Duck hunters set out floating decoys before dawn and leave them on the water all day. A bird that sits still stops fooling ducks that have seen many spreads. They want a life-size floating hen mallard whose wings spin and whose head turns, started from the blind.

The decoy rides on a single anchor cord in fresh water, with rain, gusts and light frost. Hunters snatch it up by the head, knock its bill against the boat and pack it in a slotted bag with the wings taken off by hand. A gust may lay it flat, and it must come upright by itself. It pairs with our present 433 MHz key fob and charges from our 12 V adapter, which has a 5.5 × 2.1 mm plug.

| Need | Target or limit |
| --- | --- |
| Yearly volume | 2,000 |
| Cost, with tooling spread over three years | US$70 at most |
| Mass, ready to float | 1.4 kg at most |
| Bag slot, wings off | 480 × 220 × 270 mm |
| Wings | 600 rpm, about 6 s on and 6 s off |
| Head | sweeps 180° in all; survives knocks on the bill |
| Running time per charge | 11 h |
| Start by fob | from 100 m |
| Anchor cord, up to 2 mm thick | 30 N pull, forward and down |
| Snatched up by the head | 36 N |
| Laid flat by a gust | rights itself |
| Air temperature in use | −10 to 45 °C |

# The design

## What the anchor and the hand do to it

The anchor pulls 30 N forward and down. The snatch is harder. I estimate the centre of mass about 100 mm behind the neck, so until the bird swings under the hand, 36 N also brings 36 × 0.1 = 3.6 N·m of bending. The neck must be a handle as well as a drive.

Water decides the rest. Every opening into the drives' space goes high on the back, and nothing is serviced from below the waterline.

## Main choices

| Question | Chosen | Rejected, and why |
| --- | --- | --- |
| Body | one blown shell | two injected halves: over 0.9 m of seam to seal round a 382 × 188 mm body, and two large injection moulds |
| Wing drive | a gear motor in each shoulder | one shared motor: the wing axes stand about 85° to each other, so it needs bevel gears or flexible shafts |
| Head bearing | its own sleeve and spindle | head on the servo's shaft: the 3.6 N·m would go into a micro servo |
| Battery | four 18650 cells, 40 Wh | two cells: 20 Wh / 3 W = 6.7 h |

Cost settles the first two: a blown shell, and stock gear motors that run in their own bushes.

## A dry body over a weighted keel

The mould pinches the parison into two chambers, joined by a web 2.6 mm thick. The body stays dry for the drives. The keel, 230 mm long, takes 280 g of steel shot in its nose, held by foam and shut by a welded cap. The shot sits forward because the battery sits aft, near x = 179 mm from the neck.

I estimate the belly 28 mm deep, which leaves the neck seat, the lowest opening of the dry body, about 60 mm above the water. The righting arm is an estimated 10 mm at 30° of heel.

The cord ties through a 4.5 mm hole in the pinched nose. About 7.5 mm is left between the hole and the nose's edge: 30 / (2 × 7.5 × 2.6) = 0.8 MPa in shear.

## Getting drives into a closed shell

A blown wall strays by about 0.5 mm, too much for the seals and screws of the neck and hatch. So the neck and hatch holes are routed, and moulded HDPE collars are hot-plate welded into them.

The motor pods, board and battery pass the hatch. The 50.8 mm board and the 49 mm motor pods set its clear bore at 51.6 mm. Each pod's nose pushes into a grommet in the shoulder, which holds it while two screws go in from outside.

## Wings: 600 rpm in the rain

A blade of about 104 × 117 mm needs roughly ½ × 1.2 × 2 × 62.8² × (2 × 0.11 × 0.05⁴ / 4) = 0.0016 N·m against the air. The motor gives 0.012 N·m running and 0.05 stalled, which leaves about 0.010 for the lip seal. The blade's centroid lies within 0.5 mm of the shaft, so the side force is small. Its two sides sit at different heights, though, which still rocks the shaft with about 0.02 N·m.

A flat holder plugs 4.8 mm into a socket on the shaft. Its shape carries the torque and a pair of magnets keeps it in, so the wings come off without tools. The socket's skirt sheds rain past the seal.

PVC blades would turn brittle in frost. Polycarbonate sheet costs more, but is commonly rated down to −40 °C, 30 °C colder than the brief asks.

## A head that turns and is also a handle

A brass spindle runs in a 16 mm acetal sleeve. Its collar bears under the sleeve when the bird is lifted, and the servo's horn floats in a slot, so the servo feels only torque. Even the spindle's 6.36 mm seal groove, if it took all the bending, would see 3,600 / 25.3 = 142 MPa, under half the yield of half-hard brass.

With bending, each head screw takes about 85 N. Straight on the head's wall that would be 85 / (2.2 × 1.6) = 24 MPa, close to HDPE's yield, which falls below 20 MPa at 45 °C. So each screw goes through a flanged 5 mm stainless bush, pressed into the wall: 85 / (5 × 1.6) = 11 MPa. The 4.2 mm of wall below the bush sees 85 / (2 × 4.2 × 1.6) = 6 MPa in shear.

A spring presses the hub on the spindle's shoulder: 5.1 N/mm × 8 mm = 41 N. With friction of 0.3 at mean radii of 3.9 and 4.4 mm, it slips at 41 × 0.3 × 8.3 mm = 0.10 N·m. That is above the 0.07 N·m running torque and half the servo's 0.2 N·m stall. A knock therefore slips the clutch before it overloads the gears, and at each start the servo drives the head into both stops to centre it.

The stops stand at 93° each way. Without them the bill, which sweeps 99 mm, could swing back into the blades.

## Materials and processes

At 2,000 a year, single-cavity moulds are enough.

| Pieces | Material | Process, and what it asks |
| --- | --- | --- |
| Hull, head | HDPE | blow moulding; fits are routed or drilled afterwards |
| Keel cap, neck and hatch collars | HDPE | injection moulding; same plastic as the hull, so they weld |
| Neck ring | acetal | injection moulding; bore cored, then reamed |
| Head hub, motor pods, switch panel, battery cradle | ABS | injection moulding with draft |
| Wing holders | ASA | injection moulding; one slide for the foot |
| Hatch cap | TPE | injection moulding; the bead strips off |
| Neck spindle | brass | turned, slot milled |
| Wing sockets | aluminium | turned, milled, anodised |
| Blades | polycarbonate sheet | die cut |
| Neck and panel gaskets | EPDM sponge | die cut |
| Clutch spring | stainless steel | coiled |
| Control board | FR4 | etched, soldered, varnished |

Motors, servo, battery, switch, jack, seals, magnets, head bushes and fasteners are bought.

## Power, leads and service

Both wings draw 2 × 0.2 A × 7.4 V = 3 W for half the time. With the head and electronics I allow 3 W on average. The controller cuts a wing motor that draws over 0.6 A for 0.3 s.

The soft cap covers a gasketed panel with switch and jack. Panel, board and battery cradle form one unit that lifts out by a cord loop. Motor and servo leads reach 150 mm outside the hatch, so their plugs are handled in the open. No wire crosses a moving joint.

Order of assembly:

1. Weld the collars, test the empty hull for leaks, then fill and cap the keel.
2. Fit grommets, motor pods and sockets.
3. Drop ring, spindle and servo into the neck collar as one unit; add hub, spring, washer, clip and head, then press in the head's two bushes and drive its screws.
4. Plug in and lower the battery unit, close the cap, and plug in the wings.

## Against the brief

| Target | Verdict |
| --- | --- |
| 2,000 a year | met: 2,000 to 4,000 shots per mould, where even aluminium moulds last tens of thousands |
| US$70 | not costed; the blown shell, stock drives and single-cavity moulds serve it, but parts, labour and twelve moulds over 6,000 birds must be priced before release |
| 1.4 kg | met: 1.25 kg, of which ballast, battery, motors and servo are 0.61 kg |
| Bag slot | met: 428 × 188 × 241 mm in 480 × 220 × 270 mm |
| Wings at 600 rpm | to be tested with the seal's drag; the controller times the 6 s on and off |
| Head 180° | met: 90° each way inside the 93° stops |
| Knocks on the bill | to be tested; slip torque follows friction |
| 11 h | to be tested: 40 / 3 = 13.3 h from a new pack, less in frost; 11 h needs 33 Wh, so if cold or age leaves less, the pack needs 18650 cells of higher capacity |
| 100 m start | to be tested; the antenna is inside, just under the hatch |
| Present fob | not shown: the receiver is on 433 MHz, but the buyer must give us the fob's code |
| 12 V adapter | plug and voltage met: the 5.5 × 2.1 mm jack takes 10 to 18 V; whether the adapter can feed a 1 A charger is still to be asked |
| Anchor 30 N | met: 0.8 MPa in shear at the hole and 30 / (2 × 2.6) = 5.8 MPa under a 2 mm cord, against HDPE's yield of about 15 MPa at 45 °C |
| Snatch 36 N | to be tested in heat: 11 MPa at each head screw's bush, against HDPE's yield, which falls below 20 MPa at 45 °C |
| Rights itself | to be tested, also with the head flooded |
| −10 to 45 °C | to be tested: the polycarbonate blades stay tough at −10 °C, but their cement joint to the holder must still be tried; charging is locked below 0 °C; the heat inside a sunlit hull must be measured against the pack's discharge limit, usually 60 °C |

Known trade-offs: a beam gust of about 8 m/s may knock it down, and the narrow keel tips over on land. Still open: the head's fit on its hub is close but not sealed, and needs a seal if a flooded head keeps the bird down.

design.py (build123d, millimetres) builds the pieces and their assembly, and ends with product, the parts list, where each made piece names the folder of its shop programs. Its other words: bodies: what moves as one, the first standing still; joins: how the copies of a body hold; joints: a tree, each at 0 in the pose drawn; holds_by: the pair that keeps a setting, or hand, or load; loose: taken away before the rest moves; flexible: thin and springy; stops: copies that meet at the end of a range; springs: their two ends; cables: drawn only; order: each copy with the way it comes from, and how far; show: about six seconds of the product at work; in_place: wound, tied or threaded where it sits; yearly: how many are made in a year; spec: the ratings, loads, sizes and flows of such a product; drives: what moves each axis. Part 1 of 3:

FILE: design.py
import functools
import math
from bisect import bisect
from itertools import accumulate, product as all_pairs

from build123d import *


# The neck's axis is x = 0 and the bill points to -x, so the duck's left side is -y.

# ---------------------------------------------------------------- hull
# The programmed parison gives a mean wall of 2.3, which strays by 0.5: the collars seat on the mould's side of it, and the grommets take up the rest
FEATHERED_WALL = 2.3
HULL_WALL, CROWN_WALL, CROWN_Z = 2.2, 2.1, 169  # on keel, belly and seats, and on top of the back
# x, belly, back, half width, height of the widest line, fullness below and above it, how far the top draws in
HULL_ROWS = [
    (-53, 94, 100, 3, 97, 2, 2, 0),
    (-52, 86, 108, 10, 96, 2, 2, 0.05),
    (-48, 74, 118, 21, 94, 2.2, 2, 0.1),
    (-40, 64, 130, 31, 92, 2.3, 2, 0.2),
    (-28, 57, 142, 41, 90, 2.6, 2.2, 0.3),
    (-10, 54, 146, 54, 88, 2.9, 2.8, 0.45),
    (10, 53, 146, 67, 85, 3.2, 2.8, 0.5),
    (34, 53, 144, 80, 84, 3.5, 2.2, 0.45),
    (55, 53, 149, 89, 83, 3.6, 2.1, 0.4),
    (80, 53, 160, 93, 84, 3.6, 2.3, 0.35),
    (105, 53, 167, 94, 86, 3.5, 2.6, 0.35),
    (135, 53, 171, 89, 90, 3.2, 2.9, 0.27),
    (165, 53, 169, 80, 97, 2.6, 3.2, 0.2),
    (195, 53, 165, 70, 105, 2.1, 3.2, 0.15),
    (215, 55, 162, 64, 111, 2, 3.2, 0.12),
    (235, 65, 158, 58, 116, 2, 3, 0.15),
    (255, 90, 155, 52, 122, 1.9, 2.8, 0.22),
    (275, 105, 152, 49, 126, 2, 2.6, 0.4),
    (289, 112, 147, 47, 130, 2, 2.2, 0.55),
    (297, 115, 140, 44, 132, 2.1, 2.5, 0.05),
    (312, 120, 139, 33, 133, 2.2, 2.8, 0),
    (323, 123, 137, 19, 131, 2.3, 2.6, 0),
    (328, 125, 134, 8, 129, 2.3, 2.3, 0),
    (329, 127, 131, 3, 129, 2, 2, 0),
]
HULL_RIBS, HULL_POINTS = 90, 45
# Places on the hull are (x, round): round runs from 0 under the belly to 100 on the spine.
# Valleys in the plumage: depth, half width, line
HULL_VALLEYS = [
    (3, 8, [(42, 72), (62, 65), (87, 63), (111, 65), (138, 68), (163, 67), (182, 63), (198, 57), (196, 46), (190, 38)]),  # round the flank
    (3, 6, [(163, 67), (187, 67), (209, 71), (228, 76), (258, 77), (276, 81), (290, 89)]),  # under the folded wing
    (2, 10, [(46, 94), (43, 82), (42, 72)]),  # between breast and shoulder
]
# Feathers are outlined by V-grooves, and each one ends where it runs under the one before it.
GROOVE_WIDE, GROOVE_DEEP, GROOVE_GAP = 2.1, 0.45, 0.3
# Long feathers of the flank and the shoulder: tip, root, width
LONG_FEATHERS = [
    ((95, 57), (82, 58), 9), ((100, 52), (83, 53), 11), ((103, 46.5), (82, 47.5), 12), ((97, 41), (79, 41.5), 11), ((104, 35.5), (84, 35.5), 11),
    ((108, 61.5), (91, 60.5), 10), ((114, 56), (95, 56.5), 11), ((116, 49), (94, 50), 14), ((127, 42.5), (104, 44), 13), ((122, 37), (101, 38.5), 11),
    ((124, 62.5), (104, 60), 11), ((129, 54), (108, 55.5), 14), ((139, 64.5), (118, 62), 11), ((143, 58), (116, 59.5), 13), ((143, 45), (119, 48), 15),
    ((154, 51), (125, 54), 13), ((154, 38), (127, 40), 14), ((142, 32), (116, 33), 12), ((171, 64), (136, 56), 27), ((172, 47), (140, 44), 21),
    ((172, 29), (144, 30), 14), ((193, 57), (160, 49), 36), ((191, 39), (161, 35), 22),
    ((136, 73), (116, 73), 13), ((149, 70.5), (132, 71), 10), ((150, 77), (130, 77), 15), ((148, 85), (126, 84), 17), ((150, 93.5), (126, 93), 18),
    ((172, 73), (138, 74), 20), ((172, 83), (140, 81), 22),
]
FEATHER_CORES = (0.76, 0.45)  # the smaller outlines inside a long feather
# Quills of the folded wing, with barbs; then the wing's tip and the tail's fan
BARBED_QUILLS = [[(172, 78.5), (192, 78.5), (218, 80)], [(174, 73), (194, 74.5), (218, 77)], [(170, 69), (188, 70.5), (208, 73)], [(176, 83.5), (196, 83.5), (222, 84)]]
BARB_PITCH, BARB_LONG = 5, 7
QUILLS = [
    [(166, 66.5), (190, 67), (224, 75)], [(222, 78), (256, 79), (284, 86)], [(224, 82), (256, 83), (286, 91)], [(226, 86.5), (256, 88), (284, 95)], [(227, 91), (254, 92.5), (276, 97)],
    [(227, 95.5), (242, 96), (258, 97)], [(250, 53), (272, 50), (298, 50)], [(256, 60), (281, 57), (309, 58)], [(264, 66), (289, 66), (317, 67)], [(273, 72), (297, 76), (322, 78)],
    [(292, 84), (308, 88), (325, 91)], [(254, 44), (274, 41), (300, 38)], [(258, 32), (282, 28), (312, 24)], [(260, 18), (286, 15), (318, 12)],
]
# Fields of small feathers: x from and to, round from and to, width at each end, length over width
FEATHER_FIELDS = [
    (44, 134, 65, 99, 7.5, 14, 1.15),  # shoulders and back
    (-50, 42, 28, 99, 8, 8.5, 0.8),  # breast
    (42, 84, 30, 65, 8.5, 9.5, 0.8),  # sides
    (188, 262, 30, 76, 8.5, 8, 0.95),  # rump
]

KEEL_FROM, KEEL_TO = -17, 213
KEEL_HIGH, KEEL_ROUND, KEEL_END_ROUND = 42.5, 7, 5
KEEL_TOP_WIDE, KEEL_SOLE_WIDE = 33.5, 23.5
WEB_FROM, WEB_TO, WEB_TOP, PINCH = 2, 200, 55, 2.6
SUMP_X, SUMP_Z, SUMP_D, SUMP_ROUND, BELLY = 172, 45, 26, 5, 53  # a blind cup in the belly steadies the battery cradle's foot
WEB_HOLES = [(9, 47.5), (193, 47.5)]
NOSE_TIP, NOSE_HOLE, LINE_HOLE_D = -41, (-26, 12), 4.5
LINE_SLOT, LINE_SLOT_WIDE = [(-42, 25), (-33, 25), (-33, 19)], 2.5
FILLER_Z, FILLER_D, FILLER_LONG = 21, 13, 8
KEEL_CAP_D, KEEL_CAP_LONG, KEEL_CAP_END = 16.5, 8, 1.6
SHOT_TO, FILL_WALL = 61, HULL_WALL + 0.55  # the ballast lies in the keel's nose, against the battery's weight aft

# ---------------------------------------------------------------- head
HEAD_WALL = 2.0
NECK_R, HEAD_FOOT = 28, 150.3
NECK_BORE, NECK_BORE_DEEP = 52.4, 4  # routed, so that the hub's fit doesn't depend on the blown wall
EAR_SEAT_R, EAR_SEAT_DEEP, EAR_SEAT_ANGLE, EAR_SEAT_WIDE = 26.4, 11, 18, 6.35  # routed for the hub's two ears
# throat x and z, crown x and z, half width, place of the widest line between them, fullness toward throat and crown, how far the crown draws in
HEAD_ROWS = [
    (-NECK_R, 145, NECK_R, 145, NECK_R, 0.5, 2, 2, 0),
    (-NECK_R, 154, NECK_R, 151, NECK_R, 0.5, 2, 2, 0),
    (-26, 160, 31, 160, NECK_R, 0.5, 2, 2, 0),
    (-23, 166, 35, 177, NECK_R, 0.48, 2, 2, 0),
    (-22, 172, 33, 200, 27.5, 0.46, 2, 2, 0.05),
    (-24, 177, 20, 224, 27.5, 0.44, 2, 2, 0.1),
    (-27, 180, 4, 237, 27.5, 0.42, 2, 2, 0.16),
    (-31, 182, -12, 240.5, 27, 0.41, 2, 2.1, 0.2),
    (-36, 183, -27, 238, 25, 0.4, 2.1, 2.1, 0.24),
    (-41, 183.5, -41, 229, 21, 0.38, 2.2, 2.1, 0.26),
    (-47, 183.5, -50, 215, 16, 0.35, 2.4, 2, 0.25),
    (-53, 182.5, -56, 205, 13, 0.3, 2.6, 2, 0.25),
    (-65, 180, -69, 199, 12, 0.28, 2.8, 2, 0.25),
    (-80, 176, -83, 192, 12, 0.3, 2.8, 2, 0.2),
    (-89, 175, -91, 187.5, 12, 0.35, 2.6, 2.2, 0.1),
    (-96, 175, -97, 185, 8, 0.45, 2.3, 2.3, 0),
    (-99, 177, -99, 182, 3, 0.5, 2, 2, 0),
]
HEAD_RIBS, HEAD_POINTS = 56, 25
# Places on the head are (along, round): along runs from 0 at the neck to 100 at the bill's tip, round from 0 at the throat to 100 at the crown.
EYE_X, EYE_Y, EYE_Z, EYE_FORWARD, EYE_UP, EYE_SLANT = -25, 22.5, 215.5, 14, 22, 18
EYE_LONG, EYE_HIGH, EYE_PROUD = 10, 6.5, 2.4
EYE_STEM_D, EYE_STEM_LONG, EYE_BARB, EYE_GRIPS = 3, 6, 0.35, (2.3, 3.3)  # the second barb holds in a thicker wall
HEAD_VALLEYS = [(1.2, 8, [(66, 62), (60, 60), (52, 60), (44, 62)])]  # the hollow over the cheek
BILL_LINES = [[(69, 92), (69.7, 64), (66, 41)], [(94, 46), (80, 42), (64.5, 33)], [(97, 72), (94.5, 74), (92.5, 92)]]  # root, gape, nail
BILL_LINE_WIDE, BILL_LINE_DEEP = 1.5, 0.5
NOSTRIL, NOSTRIL_WIDE, NOSTRIL_DEEP = [(78.2, 77), (76.5, 79.5), (74.8, 82)], 2.2, 0.6
FLECK_PITCH, FLECK_APART, FLECK_LONG, FLECK_WIDE, FLECK_DEEP = 6.5, 5.2, 5, 1.8, 0.35

# ---------------------------------------------------------------- seats
NECK_SEAT, NECK_LAND_R, NECK_HOLE_D, SPOT_FACE, SEAT_PLAY = 142.8, 30, 52, 0.3, 0.6
HATCH_AT, HATCH_TILT, HATCH_LAND_R = (189, 0, 165.4), 8.5, 36
SCOOP_Y, SCOOP_Z, SCOOP_R, SCOOP_FALL = 44.5, -0.5, 9, 5  # lets a fingertip under the cap's tab, on the right side
WING_X, WING_Y, WING_Z = 106, 54, 150
WING_TILT, WING_LEAN = 43, 6
EAR_X, EAR_Y, EAR_TURN, SHOULDER_LAND_R = 19.5, 5, 5, 13  # the pod's two screws stand a little toward the spine
EARS = [(-EAR_X, EAR_Y), (EAR_X, EAR_Y)]

# ---------------------------------------------------------------- fastenings
DRAFT, LOW_DRAFT = 1, 0.6
TAN, LOW_TAN = math.tan(math.radians(DRAFT)), math.tan(math.radians(LOW_DRAFT))
PILOT = {2.2: 1.7, 2.9: 2.3, 3.5: 2.7}  # for thread-forming screws
CLEAR = {2.2: 2.5, 2.9: 3.2, 3.5: 3.8}
BOSS_D, BOSS_FLOOR, LEAD_IN, ROOT_R = 6.4, 1.4, 0.4, 0.6
GASKET, SQUEEZED, SPACER_D = 2, 1.3, 6  # closed-cell EPDM sponge, squeezed until the spacers round its screws meet the collar
WELD_PLAY = 0.3  # of a collar's spigot in its routed hole
NYLON_D, NYLON_T = 7, 0.5  # M3 nylon washers seal the screws of the switch panel

# ---------------------------------------------------------------- neck
NECK_FLANGE_D, NECK_FLANGE_T = 57, 1.5
DECK_Z = NECK_SEAT + NECK_FLANGE_T
DECK_T, DECK_BOSS_LONG, DECK_RIM, DECK_RIM_DEEP, SPACER_SUNK = 2.3, 14, 1.6, 7, 0.6
WINDOW_LONG, WINDOW_WIDE, WINDOW_ROUND, NECK_GASKET_WIDE = 35, 16, 3, 4  # the servo drops in through this window
RING_D, RING_T = 59, 2.8
RING_Z = DECK_Z + SQUEEZED
SLEEVE_D, SLEEVE_BORE, SLEEVE_UP, SLEEVE_DOWN = 14, 9, 9.5, 6.5
NECK_SCREWS = [(x, y) for x in (-8, 8) for y in (-15, 15)]
HEAD_SWEEP, STOP_TURN, STOP_FROM, STOP_TO, STOP_ANGLE, STOP_HIGH = 90, 93, 20.2, 23.1, 12, 2.8  # the stops take a twist of 3 N m by hand
SPINDLE_D, END_PLAY, COLLAR_D, COLLAR_T = SLEEVE_BORE - 0.2, 0.4, 12, 5
SPINDLE_Z = RING_Z - SLEEVE_DOWN - END_PLAY - COLLAR_T
THRUST_T, STUB_D, STUB_LONG, STUB_PLAY = 0.5, 6.6, 10.5, 0.2
HORN_SLOT, HORN_SLOT_DEEP, HORN_RECESS_D = 5.3, 3.2, 7.8  # horn and spindle together float 0.25 a side, more than the servo can stray on its posts
# The stub's tip takes an ISO 7093 M6 washer and a DIN 6799 E-clip of size 5, which close the clutch with no torque on the servo
TIP_D, TIP_END, CLUTCH_WASHER_BORE, CLUTCH_WASHER_D, CLUTCH_WASHER_T = 6, 1.6, 6.4, 18, 1.6
CLIP_GROOVE_D, CLIP_GROOVE_WIDE, CLIP_D, CLIP_T, CLIP_MOUTH = 5, 0.75, 11, 0.7, 4.1
TIP_LONG = CLUTCH_WASHER_T + CLIP_T + TIP_END
SPINDLE_LONG = COLLAR_T + END_PLAY + SLEEVE_DOWN + SLEEVE_UP + THRUST_T + STUB_LONG + TIP_LONG
# For an O-ring 6.3 x 1.5 in silicone grease: squeezed 12 % as a turning seal, it drags 0.012 N m
SEAL_GROOVE_D, SEAL_GROOVE_WIDE, SEAL_GROOVE_Z, O_RING_BORE, O_RING_CORD = 6.36, 2, 16, 6.3, 1.5
HUB_R, HUB_WALL, HUB_DECK, HUB_ROOF, HUB_EAR_WIDE, HUB_EAR_T = NECK_BORE / 2 - 0.1, 2, 2.7, 2.5, 7, 4.4
HUB_FLANGE_R, HUB_FLANGE_T, HEAD_GAP = NECK_R - 0.2, 1.1, 0.7
HUB_RIBS, HUB_RIB_T, HUB_RIB_HIGH = 8, 1.7, 8  # they carry the duck when it is lifted by the head
HUB_Z = RING_Z + RING_T + HEAD_GAP
HUB_THRUST = RING_Z + SLEEVE_UP + THRUST_T - HUB_Z
# Slip clutch: the spring presses the hub on the spindle's shoulder with 41 N, so the head slips at 0.1 N m, half of the servo's stall torque.
# At each start the servo runs it into both stops, which centres the head again
SPRING_D, SPRING_WIRE, SPRING_COILS, SPRING_FREE, SPRING_FITTED = 13.8, 1.3, 2.5, 16, STUB_LONG - HUB_ROOF
SPRING_Z = HUB_Z + HUB_THRUST + HUB_ROOF
HUB_LIFT = 0.4  # lifted by the head, the hub rises this far to the washer
HEAD_SCREW_Z = 157
# A flanged bush spreads each head screw's pull over the head's wall; it is pressed in, and ends on the hub's ear
HEAD_BUSH_D, HEAD_BUSH_LONG, HEAD_BUSH_FLANGE_D, HEAD_BUSH_FLANGE_T, HEAD_BUSH_GRIP = 5, 1.7, 7, 0.6, 0.05
SERVO_POST_D, SERVO_POST_PLAY, SERVO_RIB_WIDE, SERVO_RIB_T, SERVO_PILOT_DEEP = 4.4, 0.3, 10, 1.6, 9  # the servo hangs on two posts of the ring
# Micro servo of the MG90S size, shaft at x = 0
SERVO_LONG, SERVO_WIDE, SERVO_X, SERVO_BELOW, SERVO_ABOVE = 22.8, 12.4, 5.6, 18.5, 6
SERVO_LUGS, SERVO_LUG_T, SERVO_HOLES, SERVO_CAP = 32.1, 2.5, 28, 3.9
HORN_TOP, HORN_HUB_D, HORN_HUB_LONG, HORN_WIDE, HORN_T = 15, 7, 4.2, 5, 1.5
SERVO_Z = SPINDLE_Z + (HORN_SLOT_DEEP + HORN_T) / 2 - HORN_TOP  # the horn rides halfway up its slot
SERVO_SCREWS = [(SERVO_X + s * SERVO_HOLES / 2, 0) for s in (-1, 1)]

# ---------------------------------------------------------------- wing drives, along each wing's axis from the hull's surface
# 25GA-310 gear motor: pilot 7, D-shaft 4 that stands 12 over the pilot with a flat of 8, two M3 holes 17 apart
GEARBOX_D, GEARBOX_LONG, CAN_D, CAN_LONG, MOTOR_PILOT_D, MOTOR_PILOT_LONG = 25, 17, 24.4, 21, 7, 2.5
SHAFT_D, SHAFT_LONG, SHAFT_FLAT, SHAFT_FLAT_LONG, MOTOR_HOLES, TERMINAL_X, TERMINAL_LONG = 4, 14.5, 1.5, 8, 17, 8, 3.5
# Stock grommet for a 12.7 hole in a 2.4 wall: it seals on the hole's edge and on the pod's nose, so the motor's screws stay dry
GROMMET_BORE, SHOULDER_HOLE_D, GROMMET_D, GROMMET_GROOVE, GROMMET_FLANGE = 9.5, 12.7, 16, 2.4, 1.5
GROMMET_Z, SEAL_WASHER_D, SEAL_WASHER_T = -FEATHERED_WALL / 2, 9, 1.5
POD_Z, POD_D, POD_FACE, POD_LONG, POD_EAR_D, POD_BOSS_D, POD_BOSS_LONG = GROMMET_Z - GROMMET_GROOVE / 2 - GROMMET_FLANGE, 30, 3, 36, 10, 7, 10
POD_PAD_D, POD_KEY_D, POD_KEY_HIGH, POD_KEY_HOLE_D = 9, 5.6, 1.4, 5.8  # each ear's pad bears on the wall, and its key stands in the screw's hole
POD_NOSE_D, POD_NOSE, LIP_SEAL_D, LIP_SEAL_T = 10, 5.3, 7, 2
LIP_SEAL_Z, LIP_SEAL_GRIP = MOTOR_PILOT_LONG - POD_FACE + 0.2, 0.3
TIE_Z, TIE_WIDE, TIE_T, WIRE_D = -30, 2.5, 1, 1.2
TIE_R = POD_D / 2 - 0.2 + (TIE_Z + POD_FACE) * LOW_TAN
MOTOR_Z = POD_Z - POD_FACE
SOCKET_D, SOCKET_Z, SOCKET_LONG, SOCKET_CHAMFER = 19, 1.4, 15, 0.5
SKIRT_D, SKIRT_DEEP, SET_SCREW_Z, KEY_DEEP, KEY_PLAY = 17, 1, 3.8, 4.8, 0.2
MAGNET_D, MAGNET_T, GLUE_PLAY = 5, 3, 0.2
HOLDER_WIDE, HOLDER_T, HOLDER_ROUND, HOLDER_FRONT, HOLDER_REAR = 14, 8, 2, 44, 38
HOLDER_Z, HOLDER_FOOT = SOCKET_Z + SOCKET_LONG - KEY_DEEP, 6
HOLDER_PARTING = HOLDER_ROUND - HOLDER_WIDE / 2
BLADE_T = 1.5
# The blade's edge from its tang round to its tang, across and along the axis from the foot of the holder's slot
BLADE_EDGE = [(-HOLDER_WIDE / 2, 5), (-26, 13), (-40, 22), (-47, 29), (-50, 40), (-49, 56), (-44, 76), (-36, 92), (-22, 103), (-7, 107), (5, 102),
              (22, 82), (39, 50), (49, 21), (54, 0), (52, -9.5), (42, -9.5), (25, -5), (HOLDER_WIDE / 2, 0)]
WING_POSE = {-1: 32, 1: -27}

# ---------------------------------------------------------------- hatch and what hangs in it, along its axis from its seat
CAP_D, CAP_T, CAP_DISH_D, CAP_DISH = 65, 2.8, 54, 0.6
TAB_WIDE, TAB_LONG, TAB_T, TAB_DROOP = 16, 7, 2, 1.7  # it droops over the finger scoop on the right side
FLANGE_D, FLANGE_T = 65, 1.5
HATCH_HOLE_D, HATCH_BORE, HATCH_TUBE, CAP_PLUG = 60, 56, 16, 4.8
CAP_BEAD_D, CAP_GROOVE_D, CAP_BEAD_Z = 58.5, 57.4, -2.1  # the bead is squeezed 16 % in its groove, and holds the air of a hull in the sun
PANEL_Z, PANEL_D, PANEL_T, PANEL_POST_X, PANEL_RIM, PANEL_RIM_DEEP = -10, 55.4, 2, 22, 1.5, 3.3
LEDGE_Z, LEDGE_BORE, LEDGE_T = PANEL_Z - SQUEEZED, 51.6, 1.2  # the panel's gasket lies on this ledge; pods and battery unit pass its bore
PANEL_LUG_Y, PANEL_LUG_LONG, LUG_CONE = 24, 10.5, 3
SWITCH_AT, SWITCH_HOLE, SWITCH_BEZEL, JACK_AT, JACK_D = (-8, 0), (12.9, 19.2), (15, 21), (9, 0), 8
GUARD_T, GUARD_HIGH, GUARD_PLAY = 1.6, 8.5, 0.5  # the wall round the rocker stands 3.4 over it, and bears the cap when that is pressed
GUARD_X = SWITCH_AT[0] + SWITCH_BEZEL[0] / 2 + GUARD_PLAY + GUARD_T
LOOP_D, LOOP_CORD, LOOP_Y, LOOP_Z, LOOP_HOLE_D = 21, 1.5, 4, 5.5, 2
BOARD_Z, BOARD_T, BOARD_D, BOARD_WIDE = -30.1, 1.6, 50.8, 40
POST_LONG = PANEL_Z - BOARD_Z - BOARD_T
# JST headers: pitch, length beyond the outer pins, depth, height, floor, length of the plug
HEADERS = {"XH": (2.5, 4.9, 5.8, 7, 2, 7.8), "PH": (2, 3.9, 4.5, 6, 1.7, 6.3)}
# Place, series and number of pins; only the two motors share a plug
SOCKETS = {"battery": (10.2, -16.2, "XH", 3), "panel": (-2, -16.2, "XH", 4), "left": (-12.2, -16.6, "PH", 2), "right": (-12.2, 16.6, "PH", 2), "servo": (7.6, 16.6, "PH", 3)}
ANTENNA_AT, ANTENNA_D, ANTENNA_LONG, ANTENNA_WIRE = (19, 11), 4, 13, 0.5
PACK, PACK_LONG, PACK_ROUND, PACK_Z = 37, 69, 9.5, -103  # four 18650 cells
CELL_X = PACK / 2 - PACK_ROUND
CRADLE_WALL, CRADLE_PLAY, CRADLE_WINDOW, CRADLE_BOSS_LONG, STRAP_WIDE, STRAP_T = 1.8, 0.3, 31, 12, 12, 1
CRADLE_TOP, CRADLE_FLOOR_WIDE = BOARD_Z - 2.5, PACK + 0.4  # the walls end under the board's solder joints, and the floor is no ledge to catch on
FOOT_D, FOOT_Z, PAD_WIDE = 18, 49, 20  # the foot ends level, 1.7 clear of the sump's side and floor

NECK = Pos(0, 0, NECK_SEAT)
FILLER = Pos(KEEL_TO, 0, FILLER_Z) * Rot(0, 90, 0) * Rot(0, 0, 45)
HATCH = Pos(HATCH_AT) * Rot(0, HATCH_TILT, 0)
SCOOP = HATCH * Pos(0, SCOOP_Y, SCOOP_Z) * Rot(-90 - SCOOP_FALL, 0, 0)
SUMP = Pos(SUMP_X, 0, 0) * Rot(0, 0, 45)
SIDES = (-1, 1)  # left, right
WING = {s: Pos(WING_X, s * WING_Y, WING_Z) * Rot(-s * WING_TILT, -WING_LEAN, 0) for s in SIDES}
SHOULDER = {s: WING[s] * Rot(0, 0, 90 + s * (90 - EAR_TURN)) for s in SIDES}
SPUN = {s: WING[s] * Rot(0, 0, WING_POSE[s]) for s in SIDES}
EYE = {s: Pos(EYE_X, s * EYE_Y, EYE_Z) * Rot(0, 0, s * EYE_FORWARD) * Rot(-s * (90 - EYE_UP), 0, 0) * Rot(0, 0, s * EYE_SLANT) for s in SIDES}
HEAD_SCREW = {s: Pos(0, s * NECK_R, HEAD_SCREW_Z) * Rot(-s * 90, 0, 0) for s in SIDES}
UP, DOWN = (Align.CENTER, Align.CENTER, Align.MIN), (Align.CENTER, Align.CENTER, Align.MAX)


# ================================================================ sculpted shells
def ease(t):
    t = min(max(t, 0), 1)
    return t * t * (3 - 2 * t)


def along(points, count):
    """Points at even steps along a polyline."""
    run = [0, *accumulate(math.dist(a, b) for a, b in zip(points, points[1:]))]
    out = []
    for k in range(count):
        s = run[-1] * k / (count - 1)
        i = min(bisect(run, s), len(points) - 1) - 1
        t = (s - run[i]) / (run[i + 1] - run[i])
        out.append(tuple(a + (b - a) * t for a, b in zip(points[i], points[i + 1])))
    return out


def faired(rows, count):
    """Rows at even steps, on curves that pass through the given ones and never overshoot them."""
    steps = [max(abs(v - u) for u, v in zip(a[:5], b[:5])) for a, b in zip(rows, rows[1:])]
    rates = [[(v - u) / h for u, v in zip(a, b)] for a, b, h in zip(rows, rows[1:], steps)]
    slopes = [rates[0], *([2 * p * q / (p + q) if p * q > 0 else 0 for p, q in zip(a, b)] for a, b in zip(rates, rates[1:])), rates[-1]]
    run, out = [0, *accumulate(steps)], []
    for i in range(count):
        s = run[-1] * i / (count - 1)
        k = min(bisect(run, s), len(steps)) - 1
        t, h = (s - run[k]) / steps[k], steps[k]
        out.append([(1 + 2 * t) * (1 - t) ** 2 * a + t * (1 - t) ** 2 * h * p + t * t * (3 - 2 * t) * b + t * t * (t - 1) * h * q
                    for a, b, p, q in zip(rows[k], rows[k + 1], slopes[k], slopes[k + 1])])
    return [out[0], *([(a + 2 * b + c) / 4 for a, b, c in zip(*three)] for three in zip(out, out[1:], out[2:])), out[-1]]


def rib(xa, za, xb, zb, half, mid, n_low, n_high, draw_in, count):
    """The left half of a section, from (xa, za) to (xb, zb) on the parting plane."""
    fine = []
    for k in range(-90, 91):
        n = n_low if k < 0 else n_high
        c, s = math.cos(math.radians(k)), abs(math.sin(math.radians(k)))
        r = (c ** n + s ** n) ** (-1 / n)
        f = mid * (1 - s * r) if k < 0 else mid + (1 - mid) * s * r
        fine.append((xa + (xb - xa) * f, -half * c * r * (1 - draw_in * (k > 0) * (s * r) ** 2), za + (zb - za) * f))
    return [Vector(p) for p in along(fine, count)]


def shell_loft(ribs):
    """The closed solid through the ribs and their mirror images."""
    edges = [Edge.make_spline([Vector(p.X, p.Y * (0 < k < len(r) - 1), p.Z) for k, p in enumerate(r)],
                              [Vector(0, -(r[1] - r[0]).length, 0), Vector(0, (r[-1] - r[-2]).length, 0)], parameters=list(range(len(r))), scale=False) for r in ribs]
    left = Shell.make_loft([Wire([e]) for e in edges]).face()
    ends = [Face(Wire([e, e.mirror(Plane.XZ)])) for e in (edges[0], edges[-1])]
    return Solid(Shell([left, left.mirror(Plane.XZ), *ends]))


class Skin:
    """The left face of a shell lofted through ribs: u runs round it from 0 to 1, v along it."""

    def __init__(self, ribs):
        self.ribs, self.solid = ribs, shell_loft(ribs)
        self.face = min(self.solid.faces().sort_by(SortBy.AREA)[-2:], key=lambda f: f.position_at(0.5, 0.5).Y)
        self.xs = [self.at(0.5, k / 400).X for k in range(401)]

    def at(self, u, v):
        return self.face.position_at(u, v)

    def normal(self, u, v):
        return self.face.normal_at(u, v)

    def on_hull(self, x, round_):
        k = min(max(bisect(self.xs, x), 1), 400) - 1
        return round_ / 100, (k + (x - self.xs[k]) / (self.xs[k + 1] - self.xs[k])) / 400

    def on_head(self, along_, round_):
        return round_ / 100, along_ / 100

    def rate(self, u, v, way):
        """The change of (u, v) for a step over the surface."""
        p, h = self.at(u, v), 1e-4
        du, dv = (self.at(u + h, v) - p) / h, (self.at(u, v + h) - p) / h
        e, f, g, a, b = du.dot(du), du.dot(dv), dv.dot(dv), way.dot(du), way.dot(dv)
        return (g * a - f * b) / (e * g - f * f), (e * b - f * a) / (e * g - f * f)

    def offset(self, sink, v_to=1.0):
        """New ribs, each point moved inward by sink(point)."""
        us = [k / (len(self.ribs[0]) - 1) for k in range(len(self.ribs[0]))]
        vs = [v_to * k / (len(self.ribs) - 1) for k in range(len(self.ribs))]
        return [[(p := self.at(u, v)) - self.normal(u, v) * sink(p) for u in us] for v in vs]

    def with_valleys(self, valleys, place):
        lines = [(deep, wide, [tuple(self.at(*place(*q))) for q in along(line, 50)]) for deep, wide, line in valleys]

        def sink(p):
            p = tuple(p)
            return max(deep * math.exp(-(min(math.dist(p, q) for q in line) / wide) ** 2) for deep, wide, line in lines)
        ribs = self.offset(sink)
        return [self.ribs[0], *ribs[1:-1], self.ribs[-1]]


def squared(points, axis):
    """A rib laid into the plane across that axis, so that a flat face can close it."""
    level = sum(p.dot(axis) for p in points) / len(points)
    return [p + axis * (level - p.dot(axis)) for p in points]


def beside_land(plane, reach, p):
    """How far p lies from the land's middle line, which runs reach to each side of the plane's origin, and how high over the land."""
    d = p - plane.origin
    return math.hypot(max(abs(d.dot(plane.x_dir)) - reach, 0), d.dot(plane.y_dir)), d.dot(plane.z_dir)


def with_land(ribs, place, reach, radius, blend):
    """Ribs drawn into a flat land, which blends into the plumage round it."""
    plane = Plane(place)

    def drawn(p):
        r, high = beside_land(plane, reach, p)
        return p if high < -40 else p - plane.z_dir * (high * (1 - ease((r - radius) / blend)))
    return [[drawn(p) for p in r] for r in ribs]


class Plumage:
    """V-grooves on a skin. A groove stops short of those already cut, and of whatever bare() names."""

    def __init__(self, skin, bare):
        self.skin, self.bare, self.cut, self.grooves = skin, bare, {}, []

    def is_free(self, u, v, wide):
        if not (0.03 < u < 0.988 and 0.004 < v < 0.992) or self.bare(p := self.skin.at(u, v)):
            return False
        p = tuple(p)
        cells = all_pairs(*((int(c // 4) - 1, int(c // 4), int(c // 4) + 1) for c in p))
        return all(math.dist(p, q) > (wide + other) / 2 + GROOVE_GAP for cell in cells for q, other in self.cut.get(cell, ()))

    def groove(self, path, wide=GROOVE_WIDE, deep=GROOVE_DEEP):
        """path(t) gives (u, v) for t from -1 to 1; its longest free stretch is cut."""
        skin = self.skin
        coarse = [skin.at(*(min(max(c, 0), 1) for c in path(k / 4 - 1))) for k in range(9)]
        count = max(round(sum((a - b).length for a, b in zip(coarse, coarse[1:])) / 0.7), 6)
        runs = [[]]
        for k in range(count + 1):
            runs[-1].append(2 * k / count - 1) if self.is_free(*path(2 * k / count - 1), wide) else runs.append([])
        run = max(runs, key=len)
        if len(run) < 6:
            return
        for t in run:
            p = tuple(skin.at(*path(t)))
            self.cut.setdefault(tuple(int(c // 4) for c in p), []).append((p, wide))
        knots, lines = min(max(len(run) // 5, 2), 8) * 2, ([], [], [])
        for k in range(knots + 1):
            t, full = run[0] + (run[-1] - run[0]) * k / knots, 1 - 0.55 * (2 * k / knots - 1) ** 2
            u, v = path(t)
            p, n = skin.at(u, v), skin.normal(u, v)
            back, ahead = p - skin.at(*path(t - 0.01)), skin.at(*path(t + 0.01)) - p
            bend = (back.length + ahead.length) / 2 / max(math.radians(back.get_angle(ahead)), 1e-6)
            du, dv = skin.rate(u, v, n.cross(back + ahead).normalized() * min(wide / 2 * full, 0.6 * bend))
            root = p - n * (deep * full) + (back + ahead).normalized() * (deep * (1 - 2 * k / knots))  # its ends ramp up
            for line, q in zip(lines, (skin.at(u + du, v + dv), root, skin.at(u - du, v - dv))):
                line.append(q)
        self.grooves.append(lines)

    def line(self, a, b, c, **sizes):
        """A curved line through three places."""
        self.groove(lambda t: tuple(q + (r - p) * t / 2 + (p + r - 2 * q) * t * t / 2 for p, q, r in zip(a, b, c)), **sizes)

    def feather(self, tip, root, wide):
        """A feather's outline; one that is too slim for a rounded tip is only its shaft."""
        mid, shaft = [(a + b) / 2 for a, b in zip(tip, root)], self.skin.at(*tip) - self.skin.at(*root)
        if wide * wide < 4.6 * shaft.length:
            return self.line(root, mid, tip)
        side = self.skin.rate(*mid, self.skin.normal(*mid).cross(shaft).normalized() * (wide / 2))
        self.groove(lambda t: tuple(a + (b - a) * t * t + s * (math.sin(t * math.pi / 2) if shaft.length > 7 else t) for a, b, s in zip(tip, root, side)))

    def rings(self, v, v_to, pitch, apart):
        """Staggered places (u, v, and v one pitch earlier), ring after ring."""
        odd = False
        while v < v_to:
            ring = [self.skin.at(k / 20, v) for k in range(21)]
            count = max(round(sum((a - b).length for a, b in zip(ring, ring[1:])) / apart(v)), 2)
            step = pitch(v) * 0.001 / (self.skin.at(0.6, v + 0.001) - ring[12]).length
            yield from ((1 - (k + 0.5 + 0.5 * odd) / count, v, max(v - step, 0)) for k in range(count))
            v, odd = v + step, not odd


def carved(solid, left_plumage, right_plumage):
    """The solid with the grooves of one plumage in its left face, and the mirror images of the other's in its right."""
    faces = list(solid.faces())
    for s, plumage in ((1, left_plumage), (-1, right_plumage)):
        plain = min(solid.faces().filter_by(GeomType.BSPLINE), key=lambda f: s * f.position_at(0.5, 0.5).Y)
        rims = []
        for lines in plumage.grooves:
            lines = [[Vector(p.X, s * p.Y, p.Z) for p in line] for line in lines]
            left, root, right = (Edge.make_spline(line, parameters=list(range(len(line)))) for line in lines)
            ends = [[line[k] for line in lines] for k in (0, -1)]
            rims.append(Wire([left, right, *(Edge.make_line(end[0], end[2]) for end in ends)]))
            faces += [Face.make_surface_from_curves(left, root), Face.make_surface_from_curves(root, right), *(Face(Wire.make_polygon(end)) for end in ends)]
        faces = [f for f in faces if not f.is_same(plain)] + [plain.make_holes(rims)]
    return Solid(Shell(faces))


# ================================================================ hull
@functools.cache
def hull_skin():
    rows = [(x, belly, x, back, half, (widest - belly) / (back - belly), *rest) for x, belly, back, half, widest, *rest in HULL_ROWS]
    plain = Skin([rib(*r, HULL_POINTS) for r in faired(rows, HULL_RIBS)])
    ribs = plain.with_valleys(HULL_VALLEYS, plain.on_hull)
    ribs = with_land(ribs, NECK * Pos(0, 0, SPOT_FACE), 0, NECK_LAND_R - 1, 13)
    ribs = with_land(ribs, HATCH * Pos(0, 0, SPOT_FACE), 0, HATCH_LAND_R - 2, 16)
    return Skin(with_land(ribs, SHOULDER[-1] * Pos(0, EAR_Y / 3), EAR_X - 4, SHOULDER_LAND_R, 15))


BARE_LANDS = [(Plane(NECK), 0, NECK_LAND_R + 2), (Plane(HATCH), 0, HATCH_LAND_R - 1), (Plane(SHOULDER[-1] * Pos(0, EAR_Y / 2)), EAR_X - 3, 10)]


def off_lands(p):
    """How far p lies outside the seats, which carry no feathers."""
    return min(max((at := beside_land(plane, reach, p))[0] - radius, -15 - at[1]) for plane, reach, radius in BARE_LANDS)


def in_scoop(p):
    """Whether the mirror image of p lies in the finger scoop or on its edge."""
    q = Plane(SCOOP).to_local_coords(Vector(p.X, -p.Y, p.Z))
    return math.hypot(q.X, q.Y, min(q.Z, 0)) < SCOOP_R + GROOVE_WIDE


@functools.cache
def hull_plumage(side):
    """The feathers of one side, which are engraved in the hull's mould."""
    skin = hull_skin()
    plumage = Plumage(skin, lambda p: off_lands(p) < 0 or side > 0 and abs(p.X - HATCH_AT[0]) < 2 * SCOOP_R and in_scoop(p))
    for x_from, x_to, low, high, first, last, long in FEATHER_FIELDS[:3]:
        sow(plumage, x_from, x_to, low, high, first, last, long)
    for tip, root, wide in LONG_FEATHERS:
        tip, root = skin.on_hull(*tip), skin.on_hull(*root)
        for f in (1, *FEATHER_CORES) if wide > 19 else (1, FEATHER_CORES[1]):
            plumage.feather([r + (t - r) * (0.3 + 0.7 * f) for t, r in zip(tip, root)], [r + (t - r) * 0.3 * (1 - f) for t, r in zip(tip, root)], wide * f)
    for quill in BARBED_QUILLS + QUILLS:
        plumage.line(*(skin.on_hull(*q) for q in quill))
    for quill in BARBED_QUILLS:
        for x, round_ in along(quill, round((quill[-1][0] - quill[0][0]) / BARB_PITCH)):
            plumage.line(*(skin.on_hull(x + BARB_LONG * f, round_ - 4.5 * f) for f in (0, 0.5, 1)), wide=FLECK_WIDE, deep=FLECK_DEEP)
    sow(plumage, *FEATHER_FIELDS[3])
    return plumage


def sow(plumage, x_from, x_to, low, high, first, last, long):
    v_from, v_to = (plumage.skin.on_hull(x, 50)[1] for x in (x_from, x_to))
    wide = lambda v: first + (last - first) * (v - v_from) / (v_to - v_from)
    for u, v, before in plumage.rings(v_from, v_to, lambda v: wide(v) * long, lambda v: wide(v) + 1):
        if low <= 100 * u <= high:
            plumage.feather((u, v), (u, v + (before - v) * 0.45 * long / 0.8), wide(v) - 0.6)


def keel_tube(wall=0.0):
    """The keel's tube, or with a wall the room inside it."""
    with BuildPart() as tube:
        with BuildSketch(Plane.YZ.offset(KEEL_FROM + wall)):
            top, sole = KEEL_TOP_WIDE / 2 - 1.08 * wall, KEEL_SOLE_WIDE / 2 - wall
            Polygon((-sole, wall), (0, wall), (sole, wall), (top, KEEL_HIGH - wall), (-top, KEEL_HIGH - wall), align=None)
        extrude(amount=KEEL_TO - KEEL_FROM - 2 * wall)
        fillet(tube.edges().filter_by(Axis.X), KEEL_ROUND - wall)
        fillet([e for e in tube.edges() if e.bounding_box().size.X < 0.01], KEEL_END_ROUND - 0.7 * wall)
    return tube.part


def turned(points):
    """A solid of revolution about Z from (radius, z) corners; a third number rounds the corner."""
    with BuildPart() as solid:
        with BuildSketch(Plane.XZ) as profile:
            Polygon(*(p[:2] for p in points), align=None)
            for r, z, rounding in (p for p in points if len(p) == 3):
                fillet(profile.vertices().sort_by_distance((r, z, 0))[0], rounding)
        revolve(axis=Axis.Z)
    return solid.part


def scoop(r):
    """A trough with a round end, which runs out down the right flank."""
    with BuildPart() as trough:
        with BuildSketch(Plane.XZ):
            SlotCenterPoint((0, SCOOP_R), (0, 2 * SCOOP_R), 2 * r)
            split(bisect_by=Plane.YZ)
        revolve(axis=Axis.Z)
    return SCOOP * Rot(0, 0, 90) * trough.part


@functools.cache
def hull_form():
    """The hull's outside without its feathers: body, keel, and the web and nose that the mould pinches flat. Body and keel are two chambers."""
    with BuildPart() as form:
        add(keel_tube())
        with Locations(FILLER * Pos(0, 0, -1)):
            Cylinder(FILLER_D / 2, FILLER_LONG + 1, align=UP)
        with BuildSketch(Plane.XZ):
            with BuildLine():
                nose = ThreePointArc((KEEL_FROM + 1, 1), (NOSE_TIP, KEEL_HIGH / 2), (KEEL_FROM + 1, KEEL_HIGH - 1))
                Polyline(nose @ 1, (KEEL_FROM + 6, KEEL_HIGH - 1), (KEEL_FROM + 6, 1), nose @ 0)
            make_face()
            Polygon((WEB_FROM, KEEL_HIGH - 1), (WEB_TO, KEEL_HIGH - 1), (WEB_TO, WEB_TOP + 1), (WEB_FROM, WEB_TOP + 1), align=None)
            with Locations(NOSE_HOLE, *WEB_HOLES):
                Circle(LINE_HOLE_D / 2, mode=Mode.SUBTRACT)
            for a, b in zip(LINE_SLOT, LINE_SLOT[1:]):
                SlotCenterPoint(((a[0] + b[0]) / 2, (a[1] + b[1]) / 2), b, LINE_SLOT_WIDE, mode=Mode.SUBTRACT)
        extrude(amount=PINCH / 2, both=True)
        add(SUMP * turned([(0, SUMP_Z), (SUMP_D / 2, SUMP_Z, SUMP_ROUND), (SUMP_D / 2, WEB_TOP + 1.5), (0, WEB_TOP + 1.5)]))
        add(hull_skin().solid)
        add(scoop(SCOOP_R), mode=Mode.SUBTRACT)
    return form.part.solid()


@functools.cache
def hull_room():
    def wall(p):
        feathered, crown = ease(min(p.Z - BELLY - 3, off_lands(p)) / 6), ease((p.Z - CROWN_Z) / 1.5)
        return (HULL_WALL + (FEATHERED_WALL - HULL_WALL) * feathered) * (1 - crown) + CROWN_WALL * crown
    ribs = hull_skin().offset(wall)
    flare, bore, floor = 0.7 * HULL_WALL, SUMP_D / 2 - HULL_WALL, BELLY + HULL_WALL
    with BuildPart() as room:
        add(shell_loft([squared(ribs[0], Vector(1, 0, 0)), *ribs[1:-1], squared(ribs[-1], Vector(1, 0, 0))]))
        add(SUMP * turned([(0, SUMP_Z + HULL_WALL), (bore, SUMP_Z + HULL_WALL, SUMP_ROUND - HULL_WALL), (bore, floor - flare), (bore + flare + 1.5, floor + 1.5), (0, floor + 1.5)]))
        add(scoop(SCOOP_R + HULL_WALL), mode=Mode.SUBTRACT)
    return room.part


# ================================================================ head
@functools.cache
def head_skin():
    plain = Skin([rib(*r, HEAD_POINTS) for r in faired(HEAD_ROWS, HEAD_RIBS)])
    return Skin(with_land(plain.with_valleys(HEAD_VALLEYS, plain.on_head), EYE[-1], 2, EYE_HIGH / 2 + 1, 9))


@functools.cache
def head_plumage():
    skin = head_skin()
    plumage = Plumage(skin, lambda p: (p - EYE[-1].position).length < EYE_LONG / 2 + 2 or p.Z < HEAD_FOOT + 6 or math.hypot(p.X, p.Z - HEAD_SCREW_Z) < 8)
    plumage.line(*(skin.on_head(*q) for q in NOSTRIL), wide=NOSTRIL_WIDE, deep=NOSTRIL_DEEP)
    for line in BILL_LINES:
        plumage.line(*(skin.on_head(*q) for q in line), wide=BILL_LINE_WIDE, deep=BILL_LINE_DEEP)
    for u, v, before in plumage.rings(0.06, 0.64, lambda v: FLECK_PITCH, lambda v: FLECK_APART):
        if u > 0.4:
            half = FLECK_LONG / 2 * 0.001 / (skin.at(u, v + 0.001) - skin.at(u, v)).length
            plumage.line((u, v - half), (u + 0.002, v), (u, v + half), wide=FLECK_WIDE, deep=FLECK_DEEP)
    return plumage


@functools.cache
def head_room():
    ribs = head_skin().offset(lambda p: HEAD_WALL, 0.995)
    return shell_loft([squared(ribs[0], Vector(0, 0, 1)), *ribs[1:-1], squared(ribs[-1], Vector(1, 0, 0))])


@functools.cache
def keel_room():
    """The hollow of the keel, with the mouth of its filler neck."""
    flare, bore = 0.7 * HULL_WALL, FILLER_D / 2 - HULL_WALL
    with BuildPart() as room:
        add(keel_tube(HULL_WALL))
        add(FILLER * turned([(0, -HULL_WALL - 1), (bore + flare + 1, -HULL_WALL - 1), (bore, flare - HULL_WALL), (bore, FILLER_LONG + 1), (0, FILLER_LONG + 1)]))
    return room.part


def hull_openings():
    """The openings that are routed, each with the seat that its collar is welded on: place, hole, seat."""
    return {"neck": (NECK, NECK_HOLE_D, NECK_FLANGE_D + SEAT_PLAY), "hatch": (HATCH, HATCH_HOLE_D, FLANGE_D + SEAT_PLAY)}


def hull_holes():
    """The holes that are drilled in a jig: place, diameter."""
    return [hole for s in SIDES for hole in ((SHOULDER[s], SHOULDER_HOLE_D), *((SHOULDER[s] * Pos(ear), POD_KEY_HOLE_D) for ear in EARS))]


def head_holes():
    return [*((EYE[s], EYE_STEM_D) for s in SIDES), *((HEAD_SCREW[s], HEAD_BUSH_D - HEAD_BUSH_GRIP) for s in SIDES)]


def drills(holes):
    return [place * Rot(0, 0, 45) * Solid.make_cylinder(d / 2, 10, Plane.XY.offset(-6)) for place, d in holes]


def make_hull():
    # The shell under its texture: the mould adds the feathers of hull_plumage()
    with BuildPart() as hull:
        add(hull_form())
        add(hull_room(), mode=Mode.SUBTRACT)
        openings = [place * Rot(0, 0, 45) * turned([(0, -6), (hole / 2, -6), (hole / 2, 0), (seat / 2, 0), (seat / 2, 4), (0, 4)]) for place, hole, seat in hull_openings().values()]
        add([keel_room(), *openings, *drills(hull_holes())], mode=Mode.SUBTRACT)
    return hull.part


def make_head():
    with BuildPart() as head:
        add(head_skin().solid)
        add(head_room(), mode=Mode.SUBTRACT)
        split(bisect_by=Plane.XY.offset(HEAD_FOOT))
        with Locations((0, 0, HEAD_FOOT)):
            Cylinder(NECK_BORE / 2, 2 * NECK_BORE_DEEP, rotation=(0, 0, 45), mode=Mode.SUBTRACT)
        with BuildSketch(Plane.XY.offset(HEAD_FOOT)):
            for s in SIDES:
                with BuildLine(mode=Mode.PRIVATE) as path:
                    CenterArc((0, 0), EAR_SEAT_R - EAR_SEAT_WIDE / 2, s * 90 - EAR_SEAT_ANGLE / 2, EAR_SEAT_ANGLE)
                SlotArc(path.edge(), EAR_SEAT_WIDE)
        extrude(amount=EAR_SEAT_DEEP, both=True, mode=Mode.SUBTRACT)
        add(drills(head_holes()), mode=Mode.SUBTRACT)
    return carved(head.part, head_plumage(), head_plumage())


def make_keel_cap():
    """Spin-welded onto the lip of the filler neck; z = 0 is the inside of its end."""
    r, bore, skirt = KEEL_CAP_D / 2, FILLER_D / 2 + 0.01, KEEL_CAP_LONG - KEEL_CAP_END
    with BuildPart() as cap:
        add(turned([(0, 0), (bore, 0), (bore + skirt * LOW_TAN, LEAD_IN - skirt), (bore + LEAD_IN, -skirt), (r, -skirt), (r - KEEL_CAP_LONG * TAN, KEEL_CAP_END), (0, KEEL_CAP_END)]))
        fillet(cap.edges().filter_by(GeomType.CIRCLE).sort_by(Axis.Z)[-1], 1.2)
    return cap.part


def make_shot():
    """Poured in with the duck nose down."""
    with BuildPart() as shot:
        add(keel_tube(FILL_WALL))
        split(bisect_by=Plane.YZ.offset(SHOT_TO), keep=Keep.BOTTOM)
    return shot.part


def make_keel_foam():
    """Rises behind the shot and keeps it in the nose."""
    with BuildPart() as foam:
        add(keel_tube(FILL_WALL))
        split(bisect_by=Plane.YZ.offset(SHOT_TO))
    return foam.part


def make_eye():
    with BuildPart() as eye:
        Sphere(1, arc_size1=0, align=None)
        scale(by=(EYE_LONG / 2, EYE_HIGH / 2, EYE_PROUD), about=(0, 0, 0))
        stem = EYE_STEM_D / 2
        barbs = [corner for grip in EYE_GRIPS for corner in ((stem, -grip), (stem + EYE_BARB, -grip))]
        add(turned([(0, 0), (stem, 0), *barbs, (stem - LEAD_IN, -EYE_STEM_LONG), (0, -EYE_STEM_LONG)]))
    return eye.part


# ================================================================ neck
def boss(d, long):
    """A drafted post that hangs from z = 0."""
    return turned([(0, 0), (d / 2, 0), (d / 2 - long * TAN, -long), (0, -long)])


def rooted_boss(d, long, plate):
    """The same, blended into the underside of a plate."""
    foot = d / 2 + ROOT_R + 0.1
    return turned([(0, 0), (foot, 0), (foot, -plate), (d / 2, -plate, ROOT_R), (d / 2 - (long - plate) * TAN, -long), (0, -long)])


def pointed_boss(d, long):
    """The same with a coned end, which nothing can hook under."""
    r = d / 2 - long * TAN
    return turned([(0, 0), (d / 2, 0), (r, -long), (0.5, -long - LUG_CONE), (0, -long - LUG_CONE)])


def spacer(high):
    """A ring on z = 0 that a 2.9 screw clamps through."""
    r, bore = SPACER_D / 2, CLEAR[2.9] / 2
    return turned([(bore, 0), (r, 0), (r - high * TAN, high - 0.3), (r - 0.3, high), (bore + high * TAN, high)])


def washer(bore, d, thick):
    return turned([(bore / 2, 0), (d / 2, 0), (d / 2, thick), (bore / 2, thick)])


def stop_block(r_out, angle, high):
    """A drafted piece of a ring on z = 0, astride +x."""
    with BuildPart() as block:
        with BuildSketch():
            Circle(r_out)
            Circle(STOP_FROM, mode=Mode.SUBTRACT)
            Polygon((0, 0), *((r_out + 1, s * (r_out + 1) * math.tan(math.radians(angle / 2))) for s in SIDES), align=None, mode=Mode.INTERSECT)
        extrude(amount=high, taper=DRAFT)
    return block.part


def pilot_hole(screw, deep):
    """A cored hole down from z = 0 for a thread-forming screw, with its lead-in."""
    r, drawn = PILOT[screw] / 2, deep / 2 * LOW_TAN
    return turned([(0, 0), (r + drawn + LEAD_IN, 0), (r + drawn, -LEAD_IN), (r - drawn, -deep), (0, -deep)])


def neck_window(grow=0.0):
    with BuildSketch() as window:
        with Locations((SERVO_X, 0)):
            RectangleRounded(WINDOW_LONG + 2 * grow, WINDOW_WIDE + 2 * grow, WINDOW_ROUND + grow)
    return window.sketch


def deck_pilots():
    """A seat for each spacer of the ring, and the blind hole of its screw."""
    r = SPACER_D / 2 + 0.15
    hole = turned([(0, 0), (r + 0.1, 0), (r, -SPACER_SUNK), (0, -SPACER_SUNK)]) + Pos(0, 0, -SPACER_SUNK) * pilot_hole(2.9, DECK_BOSS_LONG - SPACER_SUNK - BOSS_FLOOR)
    return [Pos(at) * hole for at in NECK_SCREWS]

def make_neck_collar():
    """Hot-plate welded into the empty hull; z = 0 is its deck, which takes the neck's drive from outside. Ribs lead the pull of its four screws to the spigot."""
    flange, spigot = NECK_FLANGE_D / 2, (NECK_HOLE_D - WELD_PLAY) / 2
    drawn = (DECK_RIM_DEEP - DECK_T) * TAN
    with BuildPart() as collar:
        add(turned([(0, 0), (flange, 0), (flange - NECK_FLANGE_T * TAN, -NECK_FLANGE_T), (spigot, -NECK_FLANGE_T), (spigot - drawn, 2 * LEAD_IN - DECK_RIM_DEEP), (spigot - LEAD_IN, -DECK_RIM_DEEP),
                    (spigot - DECK_RIM, -DECK_RIM_DEEP), (spigot - DECK_RIM - drawn, -DECK_T, ROOT_R), (0, -DECK_T)]))
        extrude(neck_window(DECK_RIM), amount=0.3 - DECK_RIM_DEEP, taper=DRAFT)
        with Locations(*NECK_SCREWS):
            add(rooted_boss(BOSS_D, DECK_BOSS_LONG, DECK_T))
        with BuildSketch():
            with Locations(*NECK_SCREWS[::2]):
                Rectangle(DECK_RIM, 4 * spigot)
            with Locations(*NECK_SCREWS[:2]):
                Rectangle(4 * spigot, DECK_RIM)
            Circle(spigot - DECK_RIM / 2, mode=Mode.INTERSECT)
        extrude(amount=0.6 - DECK_RIM_DEEP, taper=DRAFT)
        extrude(Pos(0, 0, -DECK_RIM_DEEP) * neck_window(DECK_RIM_DEEP * TAN), amount=DECK_RIM_DEEP, taper=DRAFT, mode=Mode.SUBTRACT)
        add(deck_pilots(), mode=Mode.SUBTRACT)
    return collar.part


def servo_posts():
    """They hang from the ring to the servo's lugs; the front one is hollowed to pass the spindle's collar."""
    long, room = RING_Z - SERVO_Z - SERVO_LUG_T, COLLAR_D / 2 + SERVO_POST_PLAY
    drawn, free = long * LOW_TAN, long - SLEEVE_DOWN
    with BuildPart() as posts:
        with Locations(*SERVO_SCREWS):
            Cone(SERVO_POST_D / 2, SERVO_POST_D / 2 + drawn, long, align=DOWN)
        with BuildSketch():
            with Locations(*SERVO_SCREWS):
                Rectangle(SERVO_RIB_T + 2 * drawn, SERVO_RIB_WIDE + 2 * drawn)
        extrude(amount=-long, taper=LOW_DRAFT)
        with Locations((0, 0, -long)):
            Cone(room + free * LOW_TAN, room, free, align=UP, mode=Mode.SUBTRACT)
        with Locations(*(Pos(x, y, -long) * Rot(180, 0, 0) for x, y in SERVO_SCREWS)):
            add(pilot_hole(2.2, SERVO_PILOT_DEEP), mode=Mode.SUBTRACT)
    return posts.part


def make_neck_ring(reamed=True):
    """The grey ring, with the sleeve that the spindle turns in, the head's two end stops and the servo's posts. The bore is cored with draft, then reamed."""
    r, sleeve, bore, cored = RING_D / 2, SLEEVE_D / 2, SLEEVE_BORE / 2, SLEEVE_BORE / 2 - 0.12
    with BuildPart() as ring:
        add(turned([(bore + LEAD_IN, -SLEEVE_DOWN), (sleeve - SLEEVE_DOWN * TAN, -SLEEVE_DOWN), (sleeve, 0, LEAD_IN), (r, 0), (r - RING_T * TAN, RING_T, 1.2), (sleeve, RING_T, 2 * ROOT_R),
                    (sleeve - (SLEEVE_UP - RING_T) * TAN, SLEEVE_UP), (cored - (SLEEVE_UP + SLEEVE_DOWN) * LOW_TAN, SLEEVE_UP), (cored, 1.5 - SLEEVE_DOWN)]))
        if reamed:
            Cylinder(bore, 2 * SLEEVE_UP, mode=Mode.SUBTRACT)
        add(servo_posts())
        with Locations(*(Pos(0, 0, RING_T) * Rot(0, 0, s * (STOP_TURN + STOP_ANGLE)) for s in SIDES)):
            add(stop_block(STOP_TO, STOP_ANGLE, STOP_HIGH))
        with Locations(*NECK_SCREWS):
            Cylinder(CLEAR[2.9] / 2, RING_T, align=UP, mode=Mode.SUBTRACT)
            add(spacer(SQUEEZED + SPACER_SUNK), rotation=(180, 0, 0))
    return ring.part


def make_neck_gasket():
    """A narrow band round the collar's window, held in place by the ring's spacers; the screws stand outside it."""
    with BuildPart() as gasket:
        with BuildSketch():
            add(neck_window(NECK_GASKET_WIDE))
            add(neck_window(), mode=Mode.SUBTRACT)
        extrude(amount=GASKET)
    return gasket.part


def make_neck_spindle():
    """Its collar bears under the sleeve when the duck is lifted by the head, and is slotted for the servo's horn. Its shoulder is the face of the slip clutch, and its tip is grooved for the clip."""
    r, collar, groove, stub, shoulder = SPINDLE_D / 2, COLLAR_D / 2, SEAL_GROOVE_D / 2, STUB_D / 2, SPINDLE_LONG - TIP_LONG - STUB_LONG
    tip, step = TIP_D / 2, SPINDLE_LONG - TIP_LONG
    with BuildPart() as spindle:
        add(turned([(0, 0), (collar, 0), (collar, COLLAR_T), (r, COLLAR_T), (r, SEAL_GROOVE_Z), (groove, SEAL_GROOVE_Z), (groove, SEAL_GROOVE_Z + SEAL_GROOVE_WIDE),
                    (r, SEAL_GROOVE_Z + SEAL_GROOVE_WIDE), (r, shoulder), (stub, shoulder), (stub, step - LEAD_IN), (tip, step),
                    (tip, SPINDLE_LONG - LEAD_IN), (tip - LEAD_IN, SPINDLE_LONG), (0, SPINDLE_LONG)]))
        with Locations((0, 0, SPINDLE_LONG - TIP_END - CLIP_GROOVE_WIDE)):
            add(washer(CLIP_GROOVE_D, STUB_D, CLIP_GROOVE_WIDE), mode=Mode.SUBTRACT)
        with BuildSketch(Plane.XZ):
            half = HORN_SLOT / 2
            Polygon((-half - LEAD_IN, 0), (half + LEAD_IN, 0), (half, LEAD_IN), (half, HORN_SLOT_DEEP), (-half, HORN_SLOT_DEEP), (-half, LEAD_IN), align=None)
        extrude(amount=COLLAR_D, both=True, mode=Mode.SUBTRACT)
        Cylinder(HORN_RECESS_D / 2, HORN_SLOT_DEEP, align=UP, mode=Mode.SUBTRACT)
    return spindle.part


def make_clutch_spring():
    return washer(SPRING_D - 2 * SPRING_WIRE, SPRING_D, SPRING_FITTED)


def hub_underside():
    """The room under the hub: an umbrella over the sleeve."""
    rim, hat = HUB_R - HUB_WALL, SLEEVE_D / 2 + 1
    return turned([(0, 0), (rim, 0), (rim - HUB_DECK * TAN, HUB_DECK, ROOT_R), (hat, HUB_DECK, 3 * ROOT_R), (hat - (HUB_THRUST - HUB_DECK) * TAN, HUB_THRUST, ROOT_R), (0, HUB_THRUST)])


def hub_bore():
    r, long = (STUB_D + STUB_PLAY) / 2, STUB_LONG - HUB_LIFT
    return Pos(0, 0, HUB_THRUST) * turned([(0, 0), (r + long * LOW_TAN + 0.2, 0), (r + long * LOW_TAN, 0.2), (r, long), (0, long)])
